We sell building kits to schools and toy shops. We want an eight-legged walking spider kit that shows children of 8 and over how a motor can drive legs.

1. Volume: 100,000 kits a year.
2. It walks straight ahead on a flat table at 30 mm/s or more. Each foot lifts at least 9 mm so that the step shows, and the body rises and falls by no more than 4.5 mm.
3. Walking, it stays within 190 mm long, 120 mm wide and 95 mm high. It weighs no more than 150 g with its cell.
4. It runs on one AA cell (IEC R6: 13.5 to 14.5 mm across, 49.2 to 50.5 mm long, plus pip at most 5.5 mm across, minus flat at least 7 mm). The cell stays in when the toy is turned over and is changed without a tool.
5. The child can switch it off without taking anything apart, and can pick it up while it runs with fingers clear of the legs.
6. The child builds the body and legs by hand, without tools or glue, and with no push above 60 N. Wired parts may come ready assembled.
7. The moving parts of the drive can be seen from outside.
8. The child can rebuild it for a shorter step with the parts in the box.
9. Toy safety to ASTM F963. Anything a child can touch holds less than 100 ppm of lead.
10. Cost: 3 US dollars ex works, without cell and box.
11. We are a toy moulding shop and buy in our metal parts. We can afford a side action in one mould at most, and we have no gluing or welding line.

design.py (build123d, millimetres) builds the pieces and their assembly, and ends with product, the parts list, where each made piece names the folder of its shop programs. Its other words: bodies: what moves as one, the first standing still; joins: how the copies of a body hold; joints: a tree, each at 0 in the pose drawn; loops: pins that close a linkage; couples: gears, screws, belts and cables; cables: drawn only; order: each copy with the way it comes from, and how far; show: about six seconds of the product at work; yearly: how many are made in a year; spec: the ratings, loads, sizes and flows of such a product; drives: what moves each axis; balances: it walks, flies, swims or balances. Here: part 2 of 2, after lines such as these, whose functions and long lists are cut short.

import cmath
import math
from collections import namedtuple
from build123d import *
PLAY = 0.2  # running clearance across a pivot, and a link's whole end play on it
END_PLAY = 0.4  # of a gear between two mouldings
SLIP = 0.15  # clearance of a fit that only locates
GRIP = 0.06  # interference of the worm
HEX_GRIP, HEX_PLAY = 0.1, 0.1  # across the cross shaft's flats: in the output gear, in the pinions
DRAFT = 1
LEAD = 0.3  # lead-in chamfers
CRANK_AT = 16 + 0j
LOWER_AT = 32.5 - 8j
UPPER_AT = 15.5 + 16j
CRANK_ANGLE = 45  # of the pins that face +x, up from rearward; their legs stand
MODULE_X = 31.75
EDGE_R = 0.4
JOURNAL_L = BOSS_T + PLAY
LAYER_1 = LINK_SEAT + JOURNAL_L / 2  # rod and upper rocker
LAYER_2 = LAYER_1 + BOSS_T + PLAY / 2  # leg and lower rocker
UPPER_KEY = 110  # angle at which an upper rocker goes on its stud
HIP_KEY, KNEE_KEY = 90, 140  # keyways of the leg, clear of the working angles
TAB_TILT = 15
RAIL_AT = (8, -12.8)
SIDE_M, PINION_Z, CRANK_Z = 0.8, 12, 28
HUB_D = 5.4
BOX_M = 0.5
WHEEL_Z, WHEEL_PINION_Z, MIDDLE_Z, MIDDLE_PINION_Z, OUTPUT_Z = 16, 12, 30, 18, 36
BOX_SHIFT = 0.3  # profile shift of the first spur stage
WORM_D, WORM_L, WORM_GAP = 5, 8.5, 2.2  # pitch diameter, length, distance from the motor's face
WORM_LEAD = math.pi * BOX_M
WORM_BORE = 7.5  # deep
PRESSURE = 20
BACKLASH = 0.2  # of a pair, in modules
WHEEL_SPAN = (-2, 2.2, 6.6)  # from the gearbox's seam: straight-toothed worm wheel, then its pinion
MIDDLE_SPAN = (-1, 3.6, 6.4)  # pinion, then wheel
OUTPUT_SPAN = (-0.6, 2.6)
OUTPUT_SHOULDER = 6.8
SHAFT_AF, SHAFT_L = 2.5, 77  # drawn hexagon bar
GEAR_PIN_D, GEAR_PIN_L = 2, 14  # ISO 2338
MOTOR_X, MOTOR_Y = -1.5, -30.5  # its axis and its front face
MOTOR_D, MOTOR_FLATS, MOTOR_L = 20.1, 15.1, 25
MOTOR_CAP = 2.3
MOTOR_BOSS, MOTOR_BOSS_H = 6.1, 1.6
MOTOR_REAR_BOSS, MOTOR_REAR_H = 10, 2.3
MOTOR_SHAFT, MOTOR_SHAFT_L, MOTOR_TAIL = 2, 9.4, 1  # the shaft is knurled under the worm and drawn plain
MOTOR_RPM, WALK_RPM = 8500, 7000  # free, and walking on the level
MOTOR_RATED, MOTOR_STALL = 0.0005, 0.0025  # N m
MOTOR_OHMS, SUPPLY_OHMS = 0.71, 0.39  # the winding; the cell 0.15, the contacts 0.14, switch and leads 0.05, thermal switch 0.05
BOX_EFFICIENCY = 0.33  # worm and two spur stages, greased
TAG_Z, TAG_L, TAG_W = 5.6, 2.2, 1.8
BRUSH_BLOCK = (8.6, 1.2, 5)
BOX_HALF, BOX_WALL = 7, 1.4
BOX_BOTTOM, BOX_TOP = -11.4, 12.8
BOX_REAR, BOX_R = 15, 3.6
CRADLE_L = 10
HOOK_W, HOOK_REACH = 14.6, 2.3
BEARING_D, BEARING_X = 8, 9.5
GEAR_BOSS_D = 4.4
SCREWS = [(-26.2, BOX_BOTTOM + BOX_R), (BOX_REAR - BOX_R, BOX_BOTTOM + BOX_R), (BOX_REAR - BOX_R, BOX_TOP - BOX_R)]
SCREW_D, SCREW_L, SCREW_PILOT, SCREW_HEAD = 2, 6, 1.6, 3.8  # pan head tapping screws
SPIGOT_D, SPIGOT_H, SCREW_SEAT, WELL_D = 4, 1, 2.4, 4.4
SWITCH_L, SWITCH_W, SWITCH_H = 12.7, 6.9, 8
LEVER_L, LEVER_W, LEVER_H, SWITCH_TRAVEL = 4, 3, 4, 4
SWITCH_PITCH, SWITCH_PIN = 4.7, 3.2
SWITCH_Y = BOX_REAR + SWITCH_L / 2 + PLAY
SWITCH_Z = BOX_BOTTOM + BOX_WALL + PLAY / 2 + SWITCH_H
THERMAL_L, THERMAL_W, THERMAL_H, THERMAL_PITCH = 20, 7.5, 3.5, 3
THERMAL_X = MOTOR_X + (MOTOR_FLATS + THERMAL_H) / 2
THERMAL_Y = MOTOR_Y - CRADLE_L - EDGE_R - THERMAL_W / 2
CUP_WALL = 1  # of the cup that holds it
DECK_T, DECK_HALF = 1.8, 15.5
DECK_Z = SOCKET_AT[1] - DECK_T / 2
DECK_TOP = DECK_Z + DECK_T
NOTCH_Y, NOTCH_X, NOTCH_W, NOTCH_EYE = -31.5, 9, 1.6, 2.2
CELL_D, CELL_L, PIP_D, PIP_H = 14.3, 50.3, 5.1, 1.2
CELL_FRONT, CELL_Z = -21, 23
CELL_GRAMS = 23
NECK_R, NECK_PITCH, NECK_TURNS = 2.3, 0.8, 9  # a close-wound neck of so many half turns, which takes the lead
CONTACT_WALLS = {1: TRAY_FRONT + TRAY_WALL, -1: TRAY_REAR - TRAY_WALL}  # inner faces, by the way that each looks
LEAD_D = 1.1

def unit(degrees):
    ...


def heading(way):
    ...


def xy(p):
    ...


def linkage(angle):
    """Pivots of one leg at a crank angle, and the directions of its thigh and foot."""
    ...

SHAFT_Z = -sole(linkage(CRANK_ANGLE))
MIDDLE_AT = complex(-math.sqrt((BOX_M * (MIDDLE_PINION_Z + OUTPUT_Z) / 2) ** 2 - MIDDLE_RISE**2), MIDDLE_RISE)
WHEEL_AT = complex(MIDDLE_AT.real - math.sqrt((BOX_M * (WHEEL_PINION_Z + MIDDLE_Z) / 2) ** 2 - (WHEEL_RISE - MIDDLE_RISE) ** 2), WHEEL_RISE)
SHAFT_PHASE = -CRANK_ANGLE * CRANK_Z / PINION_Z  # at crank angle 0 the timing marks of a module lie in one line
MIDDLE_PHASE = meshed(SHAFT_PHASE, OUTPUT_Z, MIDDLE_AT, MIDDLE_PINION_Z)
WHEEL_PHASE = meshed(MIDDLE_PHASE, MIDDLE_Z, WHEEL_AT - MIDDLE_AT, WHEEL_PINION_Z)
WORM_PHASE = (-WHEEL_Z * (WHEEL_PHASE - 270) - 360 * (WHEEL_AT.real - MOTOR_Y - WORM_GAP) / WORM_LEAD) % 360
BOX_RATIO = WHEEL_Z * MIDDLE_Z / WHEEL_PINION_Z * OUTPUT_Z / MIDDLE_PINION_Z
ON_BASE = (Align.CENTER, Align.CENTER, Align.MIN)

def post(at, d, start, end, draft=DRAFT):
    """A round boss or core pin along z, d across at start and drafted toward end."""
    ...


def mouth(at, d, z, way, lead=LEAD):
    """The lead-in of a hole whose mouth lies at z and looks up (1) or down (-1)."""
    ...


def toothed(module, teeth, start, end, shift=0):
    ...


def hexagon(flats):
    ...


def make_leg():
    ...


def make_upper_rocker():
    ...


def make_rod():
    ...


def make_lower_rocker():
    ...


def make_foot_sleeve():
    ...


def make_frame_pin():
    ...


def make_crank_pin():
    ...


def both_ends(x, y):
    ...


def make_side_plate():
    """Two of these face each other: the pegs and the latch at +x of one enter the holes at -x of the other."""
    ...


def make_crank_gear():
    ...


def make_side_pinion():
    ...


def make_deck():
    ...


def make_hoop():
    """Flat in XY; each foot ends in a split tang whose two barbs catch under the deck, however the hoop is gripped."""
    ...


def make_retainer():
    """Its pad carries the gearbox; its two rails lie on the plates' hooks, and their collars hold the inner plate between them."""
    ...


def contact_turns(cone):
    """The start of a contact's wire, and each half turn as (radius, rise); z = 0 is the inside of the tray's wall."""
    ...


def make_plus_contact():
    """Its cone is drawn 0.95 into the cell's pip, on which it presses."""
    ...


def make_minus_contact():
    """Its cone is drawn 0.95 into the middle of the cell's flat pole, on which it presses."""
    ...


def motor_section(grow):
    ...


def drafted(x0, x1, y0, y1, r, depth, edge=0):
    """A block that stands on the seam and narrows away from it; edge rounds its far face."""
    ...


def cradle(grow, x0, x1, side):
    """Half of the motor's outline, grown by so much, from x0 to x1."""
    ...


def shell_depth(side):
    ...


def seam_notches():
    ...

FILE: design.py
def gearbox_shell(side):
    depth, floor = side * shell_depth(side), side * (shell_depth(side) - BOX_WALL)
    bearing, pin_end = side * BEARING_X - MOTOR_X, side * (GEAR_PIN_L + PLAY) / 2 - MOTOR_X
    switch_rear, switch_top = SWITCH_Y + SWITCH_L / 2 + PLAY, SWITCH_Z + PLAY / 2
    with BuildPart() as room:
        add(drafted(MOTOR_Y + BOX_WALL, BOX_REAR - BOX_WALL, BOX_BOTTOM + BOX_WALL, BOX_TOP - BOX_WALL, BOX_R - BOX_WALL, floor, EDGE_R))
        add([post(at, WELL_D + 2 * BOX_WALL if side > 0 else WELL_D + BOX_WALL, floor, 0) for at in SCREWS], mode=Mode.SUBTRACT)
    with BuildPart() as shell:
        add(drafted(MOTOR_Y, BOX_REAR, BOX_BOTTOM, BOX_TOP, BOX_R, depth, 2 * EDGE_R))
        add(drafted(BOX_REAR - BOX_R - BOX_WALL, switch_rear + BOX_WALL, BOX_BOTTOM, switch_top + BOX_WALL, BOX_WALL, side * (SWITCH_W / 2 + PLAY / 2 + BOX_WALL), EDGE_R))
        add(cradle(BOX_WALL + PLAY / 2, MOTOR_Y - CRADLE_L, MOTOR_Y + BOX_WALL, side))
        add(post((0, 0), BEARING_D, floor, bearing))
        add([post(xy(at), GEAR_BOSS_D, floor, pin_end + side * (BOX_WALL - EDGE_R)) for at in (WHEEL_AT, MIDDLE_AT)])
        add(room.part.solids().sort_by(SortBy.VOLUME)[-1], mode=Mode.SUBTRACT)
        if side > 0:  # cup that holds the thermal switch on the motor, with a slot for its leads
            cup_w, cup_l, cup_floor = THERMAL_W / 2 + 1.5 * PLAY, THERMAL_L / 2 + 1.5 * PLAY, MOTOR_FLATS / 2 + THERMAL_H + PLAY / 2
            slot = (THERMAL_PITCH + LEAD_D) / 2 + 3 * PLAY
            add(drafted(THERMAL_Y - cup_w - CUP_WALL, MOTOR_Y - CRADLE_L + BOX_WALL, -cup_l - CUP_WALL, cup_l + CUP_WALL, BOX_WALL, cup_floor + CUP_WALL, EDGE_R))
            add(drafted(THERMAL_Y - cup_w, THERMAL_Y + cup_w, -cup_l, cup_l, EDGE_R, cup_floor), mode=Mode.SUBTRACT)
            add(drafted(THERMAL_Y - slot, THERMAL_Y + slot, -cup_l - 2 * CUP_WALL, 0, EDGE_R, cup_floor - CUP_WALL), mode=Mode.SUBTRACT)
        add(cradle(PLAY / 2, MOTOR_Y - MOTOR_L, MOTOR_Y + PLAY / 2, side), mode=Mode.SUBTRACT)
        add(drafted(BOX_REAR, switch_rear, BOX_BOTTOM + BOX_WALL, switch_top, PLAY / 4 + DRAFT / 20, side * (SWITCH_W + PLAY) / 2), mode=Mode.SUBTRACT)
        for at, span in ((WHEEL_AT, WHEEL_SPAN), (MIDDLE_AT, MIDDLE_SPAN)):  # thrust bosses and blind seats of the gear pins
            add(post(xy(at), GEAR_BOSS_D, floor, (span[-1] if side > 0 else span[0]) + side * PLAY))
            add(post(xy(at), GEAR_PIN_D, pin_end, 0, -0.6 * DRAFT), mode=Mode.SUBTRACT)
        Hole((HUB_D + PLAY) / 2)
        add(mouth((0, 0), HUB_D + PLAY, floor, -side), mode=Mode.SUBTRACT)
        add(seam_notches(), mode=Mode.SUBTRACT)
        for at in SCREWS:
            if side > 0:
                add(post(at, WELL_D, SCREW_SEAT, depth, -DRAFT), mode=Mode.SUBTRACT)
                add(post(at, SPIGOT_D + SLIP, 0, SPIGOT_H, 0), mode=Mode.SUBTRACT)
                add(post(at, SCREW_D + PLAY, 0, SCREW_SEAT, 0), mode=Mode.SUBTRACT)
            else:
                add(post(at, SPIGOT_D, 0, SPIGOT_H, 3 * DRAFT))
                add(post(at, SCREW_PILOT, SPIGOT_H, floor - EDGE_R, 0.6 * DRAFT), mode=Mode.SUBTRACT)
        flat = side * (MOTOR_FLATS + PLAY) / 2
        if side > 0:  # ribs on the cradle's flat
            with BuildSketch(Plane.XY.offset(flat + BOX_WALL)):
                with Locations((MOTOR_Y - CRADLE_L / 2 + BOX_WALL / 2, 0)):
                    Rectangle(CRADLE_L - 2 * EDGE_R, HOOK_W - 2 * BOX_WALL)
                    with GridLocations(0, (HOOK_W - 2 * BOX_WALL - 1) / 3, 1, 3):
                        Rectangle(CRADLE_L - 2 * EDGE_R - 2, (HOOK_W - 2 * BOX_WALL - 4) / 3, mode=Mode.SUBTRACT)
            extrude(amount=2 * EDGE_R)
        else:  # the arm that hooks over the motor's end cap
            hook = MOTOR_Y - MOTOR_L - PLAY / 2
            with BuildSketch(Plane.XZ):
                Polygon((hook - BOX_WALL - EDGE_R, flat - BOX_WALL), (MOTOR_Y - CRADLE_L + BOX_WALL, flat - BOX_WALL), (MOTOR_Y - CRADLE_L + BOX_WALL, flat), (hook, flat),
                        (hook, flat + HOOK_REACH), (hook - BOX_WALL / 2, flat + HOOK_REACH), (hook - BOX_WALL - EDGE_R, flat), align=None)
            extrude(amount=HOOK_W / 2, both=True)
    return shell.part


def make_left_shell():
    return gearbox_shell(-1)


def make_right_shell():
    return gearbox_shell(1)


def make_worm():
    """One start, right hand; its groove crosses +x at z = 0."""
    tip, root, slope = WORM_D / 2 + BOX_M, WORM_D / 2 - 1.25 * BOX_M, math.tan(math.radians(PRESSURE))
    half = lambda r: WORM_LEAD / 4 + BOX_M * BACKLASH / 2 + (r - WORM_D / 2) * slope
    with BuildPart() as groove:
        with BuildLine():
            turn = Helix(WORM_LEAD, WORM_LEAD, WORM_D / 2)
        with BuildSketch(Plane.XZ):
            over = tip + PLAY / 2
            Polygon((root, -half(root)), (over, -half(over)), (over, half(over)), (root, half(root)), align=None)
        sweep(path=turn, is_frenet=True)
    with BuildPart() as worm:
        Cylinder(tip, WORM_L, align=ON_BASE, rotation=(0, 0, 90))
        for k in range(-1, math.ceil(WORM_L / WORM_LEAD) + 1):
            with Locations((0, 0, k * WORM_LEAD)):
                add(groove.part, mode=Mode.SUBTRACT)
        add(post((0, 0), MOTOR_SHAFT - GRIP, 0, WORM_BORE, 0), mode=Mode.SUBTRACT)
        add(mouth((0, 0), MOTOR_SHAFT - GRIP, 0, -1), mode=Mode.SUBTRACT)
    return worm.part


def compound_gear(first, second, span, shift):
    """Two rows of teeth on one bore; the second row has the profile shift."""
    with BuildPart() as gear:
        add(toothed(BOX_M, first, span[0], span[1]))
        add(toothed(BOX_M, second, span[1], span[2], shift))
        Hole((GEAR_PIN_D + PLAY) / 2)
        add([mouth((0, 0), GEAR_PIN_D + PLAY, span[0], -1), mouth((0, 0), GEAR_PIN_D + PLAY, span[2], 1)], mode=Mode.SUBTRACT)
    return gear.part


def make_worm_wheel():
    return compound_gear(WHEEL_Z, WHEEL_PINION_Z, WHEEL_SPAN, BOX_SHIFT)


def make_middle_gear():
    return compound_gear(MIDDLE_PINION_Z, MIDDLE_Z, MIDDLE_SPAN, -BOX_SHIFT)


def make_output_gear():
    with BuildPart() as gear:
        add(toothed(BOX_M, OUTPUT_Z, *OUTPUT_SPAN))
        for side, face in zip((-1, 1), OUTPUT_SPAN):
            end = side * shell_depth(side)
            add(post((0, 0), BOX_M * OUTPUT_Z - 4, face, face - side * 2 * EDGE_R, 10), mode=Mode.SUBTRACT)  # thins the web
            add(post((0, 0), OUTPUT_SHOULDER + PLAY, face - side * 2 * EDGE_R, end - side * (BOX_WALL + END_PLAY / 2)))
            add(post((0, 0), HUB_D, face, end, 0))
            add(post((0, 0), HUB_D, end, end + side * LEAD, 45))
            add(mouth((0, 0), SHAFT_AF, end + side * LEAD, side), mode=Mode.SUBTRACT)
        extrude(hexagon(SHAFT_AF - HEX_GRIP), 2 * BOX_HALF, both=True, mode=Mode.SUBTRACT)
    return gear.part


def make_cross_shaft():
    with BuildPart() as shaft:
        extrude(hexagon(SHAFT_AF), SHAFT_L / 2, both=True)
    return shaft.part


# ---- Bought parts

def make_motor_can():
    with BuildPart() as can:
        extrude(motor_section(0), MOTOR_CAP - MOTOR_L)
        fillet(can.faces().sort_by(Axis.Z)[-1].edges(), 0.9)
        Cylinder(MOTOR_BOSS / 2, MOTOR_BOSS_H, align=ON_BASE)
        with Locations(*both_ends(MOTOR_D / 2 - 0.7, 0)):  # tabs folded over the end cap
            with Locations((0, 0, MOTOR_CAP - MOTOR_L - 0.4)):
                Box(1.2, 2, 0.8)
        Hole(MOTOR_SHAFT / 2 + 0.02)
    return can.part


def make_motor_cap():
    wide, high, long = BRUSH_BLOCK
    with BuildPart() as cap:
        with BuildSketch(Plane.XY.offset(-MOTOR_L)):
            add(motor_section(-0.3))
        extrude(amount=MOTOR_CAP)
        fillet(cap.faces().sort_by(Axis.Z)[0].edges(), EDGE_R)
        with BuildPart() as boss:
            add(post((0, 0), MOTOR_REAR_BOSS, -MOTOR_L, -MOTOR_L - MOTOR_REAR_H, 0))
            fillet(boss.faces().sort_by(Axis.Z)[0].edges(), EDGE_R)
            with Locations((0, MOTOR_REAR_BOSS / 3, -MOTOR_L - MOTOR_REAR_H)):
                Box(4.6, 0.6, 1.6, mode=Mode.SUBTRACT)
        with Locations((0, MOTOR_FLATS / 2 + high / 2, -MOTOR_L + EDGE_R)):  # brush holder, which carries the tags
            Box(wide, high, long, align=ON_BASE)
        with Locations((0, MOTOR_FLATS / 2 - high / 2, -MOTOR_L + EDGE_R)):
            Box(2 * (TAG_Z + EDGE_R), high, MOTOR_CAP - EDGE_R, align=ON_BASE)
        with Locations(*[(x, y, -MOTOR_L) for x, y in both_ends(MOTOR_D / 2 - 0.3, 0)]):
            Cylinder(1.7, 2 * MOTOR_CAP, mode=Mode.SUBTRACT)
        Hole(MOTOR_SHAFT / 2 + 0.02)
    return cap.part


def make_motor_tag():
    with BuildPart() as tag:
        with BuildSketch(Plane.YZ):
            with Locations((TAG_L / 2, 0)):
                RectangleRounded(TAG_L, TAG_W, EDGE_R)
        extrude(amount=EDGE_R, both=True)
    return tag.part


def make_motor_shaft():
    with BuildPart() as shaft:
        add(post((0, 0), MOTOR_SHAFT, -MOTOR_L - MOTOR_REAR_H - MOTOR_TAIL, MOTOR_SHAFT_L, 0))
        chamfer(shaft.edges().filter_by(GeomType.CIRCLE), 0.2)
    return shaft.part


def make_switch_body():
    with BuildPart() as body:
        Box(SWITCH_L - 0.4, SWITCH_W - 0.4, SWITCH_H, align=ON_BASE)
        with Locations((0, 0, 0.8)):
            Box(SWITCH_L, SWITCH_W, SWITCH_H - 0.8, align=ON_BASE)
        with Locations((0, 0, SWITCH_H)):
            Box(LEVER_L + SWITCH_TRAVEL, LEVER_W + 0.2, 2, mode=Mode.SUBTRACT)
        with Locations(*[(k * SWITCH_PITCH, 0, -SWITCH_PIN) for k in (-1, 0, 1)]):
            Box(1.2, 0.4, SWITCH_PIN, align=ON_BASE)
    return body.part


def make_switch_lever():
    with BuildPart() as lever:
        with Locations((-SWITCH_TRAVEL / 2, 0, SWITCH_H - 0.95)):
            Box(LEVER_L, LEVER_W, LEVER_H + 0.95, align=ON_BASE)
    return lever.part


def make_thermal_switch():
    with BuildPart() as body:
        with BuildSketch():
            RectangleRounded(THERMAL_W, THERMAL_L, EDGE_R)
        extrude(amount=THERMAL_H)
    return body.part


def make_cell():
    with BuildPart() as cell:
        Cylinder(CELL_D / 2, CELL_L - PIP_H, align=ON_BASE)
        chamfer(cell.edges().filter_by(GeomType.CIRCLE), 0.4)
        Cylinder(PIP_D / 2, CELL_L, align=ON_BASE)
    return cell.part


def make_gear_pin():
    with BuildPart() as pin:
        Cylinder(GEAR_PIN_D / 2, GEAR_PIN_L, align=ON_BASE)
        chamfer(pin.edges().filter_by(GeomType.CIRCLE), 0.2)
    return pin.part


def make_shell_screw():
    with BuildPart() as screw:
        with BuildSketch(Plane.XZ):
            Polygon((0, -SCREW_L), (0.2, -SCREW_L), (SCREW_D / 2, 1.6 - SCREW_L), (SCREW_D / 2, 0), (SCREW_HEAD / 2, 0), (SCREW_HEAD / 2, 0.96), (1.3, 1.66), (0, 1.66), align=None)
        revolve(axis=Axis.Z)
        with Locations((0, 0, 1.66)):  # cross recess
            Box(2, 0.5, 1.8, mode=Mode.SUBTRACT)
            Box(0.5, 2, 1.8, mode=Mode.SUBTRACT)
    return screw.part


# ---- Places

def spot(x, p, end=1):
    return [x, end * p.real, SHAFT_Z + p.imag]


def across(x, p, way=1, face=1, end=1):
    """A flat piece with its origin at p, its x along way and its z along the robot's x."""
    return Plane(spot(x, p, end), x_dir=(0, end * way.real, way.imag), z_dir=(face, 0, 0)).location


def lengthwise(x, y, z, way=1, turn=0):
    """A round piece with its z along the robot's y, and its x up."""
    return Plane((x, y, SHAFT_Z + z), x_dir=(0, 0, 1), z_dir=(0, way, 0)).location * Rot(0, 0, turn)


SIDES, ENDS = {1: "right", -1: "left"}, {-1: "front", 1: "rear"}
FACES = [(side, face) for side in SIDES for face in (1, -1)]
CRANKS = [(side, end) for side in SIDES for end in ENDS]
Leg = namedtuple("Leg", "number name side face end pose")
LEGS = [Leg(2 * k + j + 1, f"{SIDES[side]} {ENDS[end]} {'outer' if face == side else 'inner'}", side, face, end,
            linkage(90 + end * (CRANK_ANGLE + 90 * (1 - face) - 90))) for k, (side, face) in enumerate(FACES) for j, end in enumerate(ENDS)]


def layer(leg, d):
    return leg.side * MODULE_X + leg.face * d


def link_place(leg, d, start, toward):
    return across(layer(leg, d), start, toward - start, leg.face, leg.end)


def foot_way(leg):
    return [0, leg.end * leg.pose.foot.real, leg.pose.foot.imag]


def pin_place(leg, d, at, tilt=90):
    return across(layer(leg, d - JOURNAL_L / 2), at, unit(tilt), leg.face, leg.end)


BODY = Pos(0, 0, SHAFT_Z)
GEARBOX = across(MOTOR_X, 0j)
MOTOR = lengthwise(MOTOR_X, MOTOR_Y, 0)
SWITCH = Plane((MOTOR_X, SWITCH_Y, SHAFT_Z + SWITCH_Z), x_dir=(0, 1, 0), z_dir=(0, 0, -1)).location
TAG_Y = MOTOR_Y - MOTOR_L + TAG_W / 2 + EDGE_R

if __name__ == "__main__":
    leg_piece, upper, rod, lower, sleeve = make_leg(), make_upper_rocker(), make_rod(), make_lower_rocker(), make_foot_sleeve()
    frame_pin, crank_pin, plate, crank, pinion = make_frame_pin(), make_crank_pin(), make_side_plate(), make_crank_gear(), make_side_pinion()
    retainer, gear_pin, screw, tag = make_retainer(), make_gear_pin(), make_shell_screw(), make_motor_tag()
    assembly = Compound(children=[
        BODY * make_deck(),  # Deck-1
        BODY * Rot(90, 0, 0) * make_hoop(),  # Hoop-1
        *[BODY * Rot(0, 0, 90 - 90 * side) * retainer for side in SIDES],  # Retainer
        lengthwise(0, CONTACT_WALLS[1], CELL_Z, 1, -90) * make_plus_contact(),  # Plus contact-1
        lengthwise(0, CONTACT_WALLS[-1], CELL_Z, -1, -90) * make_minus_contact(),  # Minus contact-1
        lengthwise(0, CELL_FRONT + CELL_L, CELL_Z, -1) * make_cell(),  # Cell-1
        GEARBOX * make_left_shell(),  # Left shell-1
        GEARBOX * make_right_shell(),  # Right shell-1
        *[GEARBOX * Pos(*at, SCREW_SEAT) * screw for at in SCREWS],  # Shell screw
        *[across(-GEAR_PIN_L / 2, at) * gear_pin for at in (WHEEL_AT, MIDDLE_AT)],  # Gear pin
        MOTOR * make_motor_can(),  # Motor can-1
        MOTOR * make_motor_cap(),  # Motor cap-1
        *[MOTOR * Pos(z, MOTOR_FLATS / 2, TAG_Y - MOTOR_Y) * tag for z in (TAG_Z, -TAG_Z)],  # Motor tag
        MOTOR * make_motor_shaft(),  # Motor shaft-1
        lengthwise(MOTOR_X, MOTOR_Y + WORM_GAP, 0, 1, WORM_PHASE) * make_worm(),  # Worm-1
        across(MOTOR_X, WHEEL_AT, unit(WHEEL_PHASE)) * make_worm_wheel(),  # Worm wheel-1
        across(MOTOR_X, MIDDLE_AT, unit(MIDDLE_PHASE)) * make_middle_gear(),  # Middle gear-1
        across(MOTOR_X, 0j, unit(SHAFT_PHASE)) * make_output_gear(),  # Output gear-1
        across(0, 0j, unit(SHAFT_PHASE)) * make_cross_shaft(),  # Cross shaft-1
        SWITCH * make_switch_body(),  # Switch body-1
        SWITCH * make_switch_lever(),  # Switch lever-1
        GEARBOX * Pos(THERMAL_Y, 0, MOTOR_FLATS / 2) * make_thermal_switch(),  # Thermal switch-1
        *[across(side * MODULE_X, 0j, face, face) * plate for side, face in FACES],  # Side plate
        *[across(side * MODULE_X, 0j, unit(SHAFT_PHASE)) * pinion for side in SIDES],  # Side pinion
        *[across(side * MODULE_X, end * CRANK_AT, unit(CRANK_ANGLE)) * crank for side, end in CRANKS],  # Crank gear
        *[link_place(g, LAYER_1, UPPER_AT, g.pose.hip) * upper for g in LEGS],  # Upper rocker
        *[link_place(g, LAYER_1, g.pose.crank, g.pose.knee) * rod for g in LEGS],  # Rod
        *[link_place(g, LAYER_2, LOWER_AT, g.pose.mid) * lower for g in LEGS],  # Lower rocker
        *[across(layer(g, LAYER_2), g.pose.hip, g.pose.thigh, g.end, g.end) * leg_piece for g in LEGS],  # Leg
        *[Plane(spot(layer(g, LAYER_2), g.pose.ankle, g.end), z_dir=foot_way(g)).location * sleeve for g in LEGS],  # Foot sleeve
        *[pin_place(g, LAYER_2, LOWER_AT, TAB_TILT if g.name == "right rear outer" else 90) * frame_pin for g in LEGS],  # Frame pin
        *[pin_place(g, LAYER_1, g.pose.crank) * crank_pin for g in LEGS],  # Crank pin
    ])


# ---- Product

def made(name, material, finish, **more):
    return {name: {"folder": name.lower().replace(" ", "_"), "material": material, "finish": finish, **more}}


BLUE, SMOKE = "#626ee0 translucent plastic", "#aaa2a4 translucent plastic"
MOTOR_NAME = "toy motor, size 130 with side tags and knurled shaft, 1.5 V 0.4 W, 8500 rpm"
SWITCH_NAME = "slide switch SPDT, 12.7 x 6.9, 4 mm travel, lever 4, 3 A"
THERMAL_NAME = "thermal switch, bimetal, self-resetting, opens at 50 C, plastic case 20 x 7.5 x 3.5, leads at one end"
PIECES = {
    **{k: v for name in ("Deck", "Hoop", "Retainer", "Side plate", "Crank gear", "Side pinion", "Frame pin", "Crank pin") for k, v in made(name, "ABS", BLUE).items()},
    **{k: v for name in ("Leg", "Upper rocker", "Rod", "Lower rocker") for k, v in made(name, "ABS", SMOKE).items()},
    **made("Foot sleeve", "silicone", "#dc2840 rubber"),
    **made("Left shell", "ABS", "clear"),
    **made("Right shell", "ABS", "clear"),
    **made("Worm", "acetal (POM)", "white plastic"),
    **made("Worm wheel", "PA6", "#3fae62 plastic"),
    **made("Middle gear", "acetal (POM)", "#3fae62 plastic"),
    **made("Output gear", "PA6", "#c9cf7a plastic"),
    **made("Cross shaft", "cold-heading steel C10C", "nickel"),  # lead-free, as a child can touch it
    **made("Plus contact", "spring steel", "nickel", flexible=True),
    **made("Minus contact", "spring steel", "nickel", flexible=True),
    "Gear pin": {"bought": "ISO2338 2x14"},
    "Shell screw": {"bought": "TAPPING 2x6"},
    "Cell": {"bought": "CELL AA", "finish": "#3f63d6 paint", "grams": CELL_GRAMS},
    "Motor can": {"bought": MOTOR_NAME, "material": "steel", "finish": "zinc steel", "grams": 15.2},
    "Motor cap": {"bought": MOTOR_NAME, "material": "PA6", "finish": "#f1ead6 plastic", "grams": 0.9},
    "Motor tag": {"bought": MOTOR_NAME, "material": "brass", "finish": "tin", "grams": 0.03},
    "Motor shaft": {"bought": MOTOR_NAME, "material": "steel", "finish": "steel", "grams": 0.9},
    "Switch body": {"bought": SWITCH_NAME, "material": "zinc steel", "finish": "zinc steel", "grams": 1.54},
    "Switch lever": {"bought": SWITCH_NAME, "material": "pom", "finish": "black plastic", "grams": 0.3},
    "Thermal switch": {"bought": THERMAL_NAME, "material": "PA6", "finish": "black plastic", "grams": 1},
}

UP, DOWN = [0, 0, 1], [0, 0, -1]
X_AXIS, Y_AXIS = [1, 0, 0], [0, 1, 0]


def crank_name(side, end):
    return f"{SIDES[side]} {ENDS[end]} crank"


def crank_copy(side, end):
    return f"Crank gear-{CRANKS.index((side, end)) + 1}"


def plate_copy(side, face):
    return f"Side plate-{FACES.index((side, face)) + 1}"


def hinge(name, on, moves, at, axis=X_AXIS, **more):
    return {"name": name, "type": "hinge", "on": on, "moves": moves, "at": at, "axis": axis, **more}


def swing(leg, way):
    """How far a direction of the linkage turns either way from the drawn pose in one turn of the crank."""
    angles = [leg.end * heading(way(linkage(angle)) / way(leg.pose)) for angle in range(360)]
    return [math.floor(min(angles)), math.ceil(max(angles))]


def put(copies, way, travel, **more):
    return {"put": [copies] if isinstance(copies, str) else copies, "from": way, "travel": travel, **more}


def bayonet(copy, leg, way, at, angle):
    """A stud and its keyhole part after turning the copy by angle about the pivot."""
    turn = {"at": spot(layer(leg, LAYER_2), at, leg.end), "axis": [leg.end, 0, 0], "angle": angle}
    return put(copy, [way * leg.face, 0, 0], 2 * JOURNAL_L, turn=turn)


def leg_steps(leg):
    p, n = leg.pose, leg.number
    upper, rod, lower, thigh = (heading(way) for way in (p.hip - UPPER_AT, p.knee - p.crank, p.mid - LOWER_AT, p.thigh))
    return [
        {"group": f"{leg.name} leg", "steps": [
            {"put": [f"Leg-{n}"]},
            bayonet(f"Upper rocker-{n}", leg, -1, p.hip, thigh + HIP_KEY - 90 - upper),
            bayonet(f"Rod-{n}", leg, -1, p.knee, thigh + KNEE_KEY - rod),
            bayonet(f"Lower rocker-{n}", leg, 1, p.mid, rod - lower)]},
        bayonet(f"@{leg.name} leg", leg, 1, UPPER_AT, UPPER_KEY - upper),
        put([f"Frame pin-{n}", f"Crank pin-{n}"], [leg.face, 0, 0], 15)]


def module_steps(side):
    out = [side, 0, 0]
    return [
        {"group": f"{SIDES[side]} module", "steps": [
            {"put": [plate_copy(side, -side)]},
            put(f"Side pinion-{list(SIDES).index(side) + 1}", out, 15),
            put([crank_copy(side, end) for end in ENDS], out, 15),
            put(plate_copy(side, side), out, 15),
            *[step for leg in LEGS if leg.side == side for step in leg_steps(leg)]]},
        put(f"@{SIDES[side]} module", out, 35)]


def lead(finish, *points):
    return {"d": LEAD_D, "finish": finish, "through": [["frame", [x, y, SHAFT_Z + z], way] for x, y, z, way in points]}


TAG_X = MOTOR_X + MOTOR_FLATS / 2 + TAG_L
PIN_TOP = SWITCH_Z + SWITCH_PIN
LEAD_Z = BOX_BOTTOM + LEAD_D
NECK_END = {way: wall + way * contact_turns([])[0][2] for way, wall in CONTACT_WALLS.items()}
CELL_TILT = 15  # the cell goes in under the hoop with its minus end first, and its plus end is pressed down
SHOW_TURN = 3 * 360 * CRANK_Z / PINION_Z  # three turns of the cranks

product = {
    "name": "Eight-legged walking spider kit",
    "yearly": 100000,
    "pieces": PIECES,
    "balances": True,
    "bodies": {
        "frame": ["Deck-1"],
        "rotor": ["Motor shaft-1", "Worm-1"],
        "worm wheel": ["Worm wheel-1"],
        "middle gear": ["Middle gear-1"],
        "cross shaft": ["Cross shaft-1", "Output gear-1", "Side pinion-1", "Side pinion-2"],
        "switch lever": ["Switch lever-1"],
        **{crank_name(*c): [crank_copy(*c), *[f"Crank pin-{g.number}" for g in LEGS if (g.side, g.end) == c]] for c in CRANKS},
        **{f"{g.name} {link.lower()}": [f"{link}-{g.number}"] for g in LEGS for link in ("Rod", "Upper rocker", "Lower rocker")},
        **{f"{g.name} leg": [f"Leg-{g.number}", f"Foot sleeve-{g.number}"] for g in LEGS},
    },
    "joins": [
        ["Worm-1", "Motor shaft-1", "press"],
        ["Output gear-1", "Cross shaft-1", "press"],
        ["Hoop-1", "Deck-1", "snap"],
        ["Cell-1", "Deck-1", "snap"],
        ["Plus contact-1", "Deck-1", "snap"],
        ["Minus contact-1", "Deck-1", "snap"],
        # The press fits of retainers and arms are crush ribs, which only steady what the plates' hooks and the arms' barbs hold
        *[[f"Retainer-{k}", "Deck-1", "press"] for k in (1, 2)],
        *[[plate_copy(side, 1), plate_copy(side, -1), "snap"] for side in SIDES],
        *[[plate_copy(side, -side), "Deck-1", "press"] for side in SIDES],
        *[[plate_copy(side, side), "Deck-1", "snap"] for side in SIDES],
        *[[f"Retainer-{k + 1}", plate_copy(side, face), "snap"] for k, side in enumerate(SIDES) for face in (1, -1)],
        *[[f"Frame pin-{g.number}", plate_copy(g.side, g.face), "snap"] for g in LEGS],
        *[[f"Crank pin-{g.number}", crank_copy(g.side, g.end), "snap"] for g in LEGS],
        *[[f"Foot sleeve-{g.number}", f"Leg-{g.number}", "press"] for g in LEGS],
    ],
    "joints": [
        hinge("cross shaft", "frame", "cross shaft", spot(0, 0j)),
        hinge("middle gear", "frame", "middle gear", spot(0, MIDDLE_AT)),
        hinge("worm wheel", "frame", "worm wheel", spot(0, WHEEL_AT)),
        hinge("rotor", "frame", "rotor", [MOTOR_X, MOTOR_Y, SHAFT_Z], Y_AXIS),
        {"name": "switch", "type": "slide", "on": "frame", "moves": "switch lever", "at": [MOTOR_X, SWITCH_Y, SHAFT_Z + SWITCH_Z - SWITCH_H], "axis": Y_AXIS, "range": [0, SWITCH_TRAVEL]},
        *[hinge(crank_name(side, end), "frame", crank_name(side, end), spot(side * MODULE_X, CRANK_AT, end)) for side, end in CRANKS],
        *[joint for g in LEGS for joint in (
            hinge(f"{g.name} crank pin", crank_name(g.side, g.end), f"{g.name} rod", spot(layer(g, LAYER_1), g.pose.crank, g.end)),
            hinge(f"{g.name} knee", f"{g.name} rod", f"{g.name} leg", spot(layer(g, LAYER_2), g.pose.knee, g.end),
                  range=swing(g, lambda p: p.thigh / (p.knee - p.crank))),
            hinge(f"{g.name} upper pivot", "frame", f"{g.name} upper rocker", spot(layer(g, LAYER_1), UPPER_AT, g.end),
                  range=swing(g, lambda p: p.hip - UPPER_AT)),
            hinge(f"{g.name} lower pivot", "frame", f"{g.name} lower rocker", spot(layer(g, LAYER_2), LOWER_AT, g.end),
                  range=swing(g, lambda p: p.mid - LOWER_AT)))],
    ],
    "loops": [loop for g in LEGS for loop in (
        {"between": [f"{g.name} rod", f"{g.name} lower rocker"], "at": spot(layer(g, LAYER_2), g.pose.mid, g.end), "axis": X_AXIS},
        {"between": [f"{g.name} upper rocker", f"{g.name} leg"], "at": spot(layer(g, LAYER_2), g.pose.hip, g.end), "axis": X_AXIS})],
    "couples": [
        {"follows": "middle gear", "drive": "cross shaft", "ratio": -OUTPUT_Z / MIDDLE_PINION_Z, "between": ["Middle gear-1", "Output gear-1"]},
        {"follows": "worm wheel", "drive": "middle gear", "ratio": -MIDDLE_Z / WHEEL_PINION_Z, "between": ["Worm wheel-1", "Middle gear-1"]},
        {"follows": "rotor", "drive": "worm wheel", "ratio": -WHEEL_Z, "between": ["Worm-1", "Worm wheel-1"]},
        *[{"follows": crank_name(side, end), "drive": "cross shaft", "ratio": -PINION_Z / CRANK_Z, "between": [crank_copy(side, end), f"Side pinion-{list(SIDES).index(side) + 1}"]} for side, end in CRANKS],
    ],
    # With dry pivots, walking asks up to 7.6 N mm of the cross shaft on average, and 13 to 20 for a moment as the feet change, which slows the motor
    "drives": [{"joint": "cross shaft", "by": ["Motor can-1", "Motor shaft-1"], "rated": MOTOR_RATED * BOX_RATIO * BOX_EFFICIENCY,
                "peak": MOTOR_STALL * MOTOR_OHMS / (MOTOR_OHMS + SUPPLY_OHMS) * BOX_RATIO * BOX_EFFICIENCY, "speed": 6 * MOTOR_RPM / BOX_RATIO}],
    # One rail: 1.5 V from the AA cell; 0.18 A with the legs free, 0.4 A walking, 1.4 A stalled, which warms a contact by 20 K.
    # Plus contact - pale lead - thermal switch - short pale lead - lower motor tag; upper motor tag - red lead - switch; switch - black lead - minus contact.
    # The leads are soldered to the nickel-plated necks, whose turns don't flex, before the contacts go in: the pale one is laid into
    # a notch of the deck, the black one round its edge. The slide switch, on the gearbox, is the only control; the thermal switch opens when the motor is hot; the kit has no fuse.
    "cables": [
        lead("#e6d6cf rubber", (-NECK_R, NECK_END[1], CELL_Z, [0, -1, -1]), (3, -32, DECK_TOP + 4.5, [1, 0, -0.2]), (NOTCH_X + 2, NOTCH_Y, DECK_Z, DOWN),
             (14.8, -38.3, -4, DOWN), (14.8, -38.3, -11.5, DOWN), (11.3, -40.7, -15.7, [-0.82, -0.57, 0]),
             (THERMAL_X, THERMAL_Y + THERMAL_PITCH / 2, -11.5, UP), (THERMAL_X, THERMAL_Y + THERMAL_PITCH / 2, -THERMAL_L / 2, UP)),
        lead("#e6d6cf rubber", (THERMAL_X, THERMAL_Y - THERMAL_PITCH / 2, -THERMAL_L / 2, DOWN), (THERMAL_X, THERMAL_Y - THERMAL_PITCH / 2, -11.5, DOWN),
             (8, -50.2, -15.5, [0, -1, 0]), (TAG_X, TAG_Y, -11.5, UP), (TAG_X, TAG_Y, -TAG_Z, UP)),
        lead("#e02838 rubber", (TAG_X, TAG_Y, TAG_Z, [1, 0.6, 0]), (12.8, -44.5, 5.2, Y_AXIS), (11.3, -36, 4.5, [0.1, 1, -0.3]), (11.5, -20, -3.5, [0, 1, -0.7]),
             (12.4, -RAIL_AT[0], LEAD_Z, [0, 1, -0.1]), (11.7, 0, LEAD_Z, Y_AXIS), (12.4, RAIL_AT[0], LEAD_Z, [0, 1, 0.1]), (10, 18, -3, [-0.3, 0.5, 1]),
             (4.5, SWITCH_Y - 0.3, 6, [-1, 0.1, 0.1]), (MOTOR_X, SWITCH_Y, PIN_TOP, [-0.3, 0, -1])),
        lead("black rubber", (MOTOR_X, SWITCH_Y + SWITCH_PITCH, PIN_TOP, UP), (-5, 33, 7, [-0.7, 0.7, 0.1]), (-12, 37.5, 8.5, [-1, 0.3, 0.1]),
             (-DECK_HALF - 1.5, 38.5, DECK_Z + DECK_T / 2, UP), (-12.5, 39.5, 19, [1, 0.2, 0.3]), (-6, 39.7, 21.2, [1, -0.3, 0.4]),
             (-NECK_R, NECK_END[-1] - NECK_PITCH / 2, CELL_Z, [0.6, -0.8, 0.3])),
    ],
    # Greasing the gears and soldering the leads, both done before the gearbox and the contacts go in, have no step
    "order": [
        {"put": ["Deck-1"]},
        {"group": "gearbox", "steps": [
            {"put": ["Left shell-1"]},
            {"group": "motor", "steps": [{"put": ["Motor can-1", "Motor cap-1", "Motor tag-1", "Motor tag-2", "Motor shaft-1"]}, put("Worm-1", Y_AXIS, 12)]},
            put("@motor", X_AXIS, 20),
            put(["Switch body-1", "Switch lever-1"], X_AXIS, 15),
            put(["Gear pin-1", "Gear pin-2"], X_AXIS, 20),
            put("Worm wheel-1", X_AXIS, 20),
            {"group": "shaft", "steps": [{"put": ["Cross shaft-1"]}, put("Output gear-1", X_AXIS, 50)]},
            put("@shaft", X_AXIS, 50),
            put("Middle gear-1", X_AXIS, 20),
            put("Thermal switch-1", X_AXIS, 20),
            put("Right shell-1", X_AXIS, 45),
            put([f"Shell screw-{k + 1}" for k in range(len(SCREWS))], X_AXIS, 15)]},
        put("@gearbox", DOWN, 35),
        put(["Plus contact-1", "Minus contact-1"], UP, 15),
        put("Hoop-1", UP, 20),
        *[step for side in SIDES for step in module_steps(side)],
        put(["Retainer-1", "Retainer-2"], DOWN, 10),
        *[put(f"Foot sleeve-{g.number}", foot_way(g), 15) for g in LEGS],
        put("Cell-1", [0, *xy(unit(180 - CELL_TILT))], 60, turn={"at": [0, CELL_FRONT + CELL_L, SHAFT_Z + CELL_Z + CELL_D / 2], "axis": X_AXIS, "angle": -CELL_TILT}),
    ],
    "show": [
        {"move": {"switch": SWITCH_TRAVEL}, "seconds": 0.7},
        {"move": {"cross shaft": SHOW_TURN}, "seconds": round(SHOW_TURN * BOX_RATIO / (6 * WALK_RPM), 1), "steady": True},
        {"move": {"switch": 0}, "seconds": 0.7},
    ],
    "spec": {"size": [105, 155, None], "grams": 110 + CELL_GRAMS, "volts": 1.5, "watts": 0.5},
}
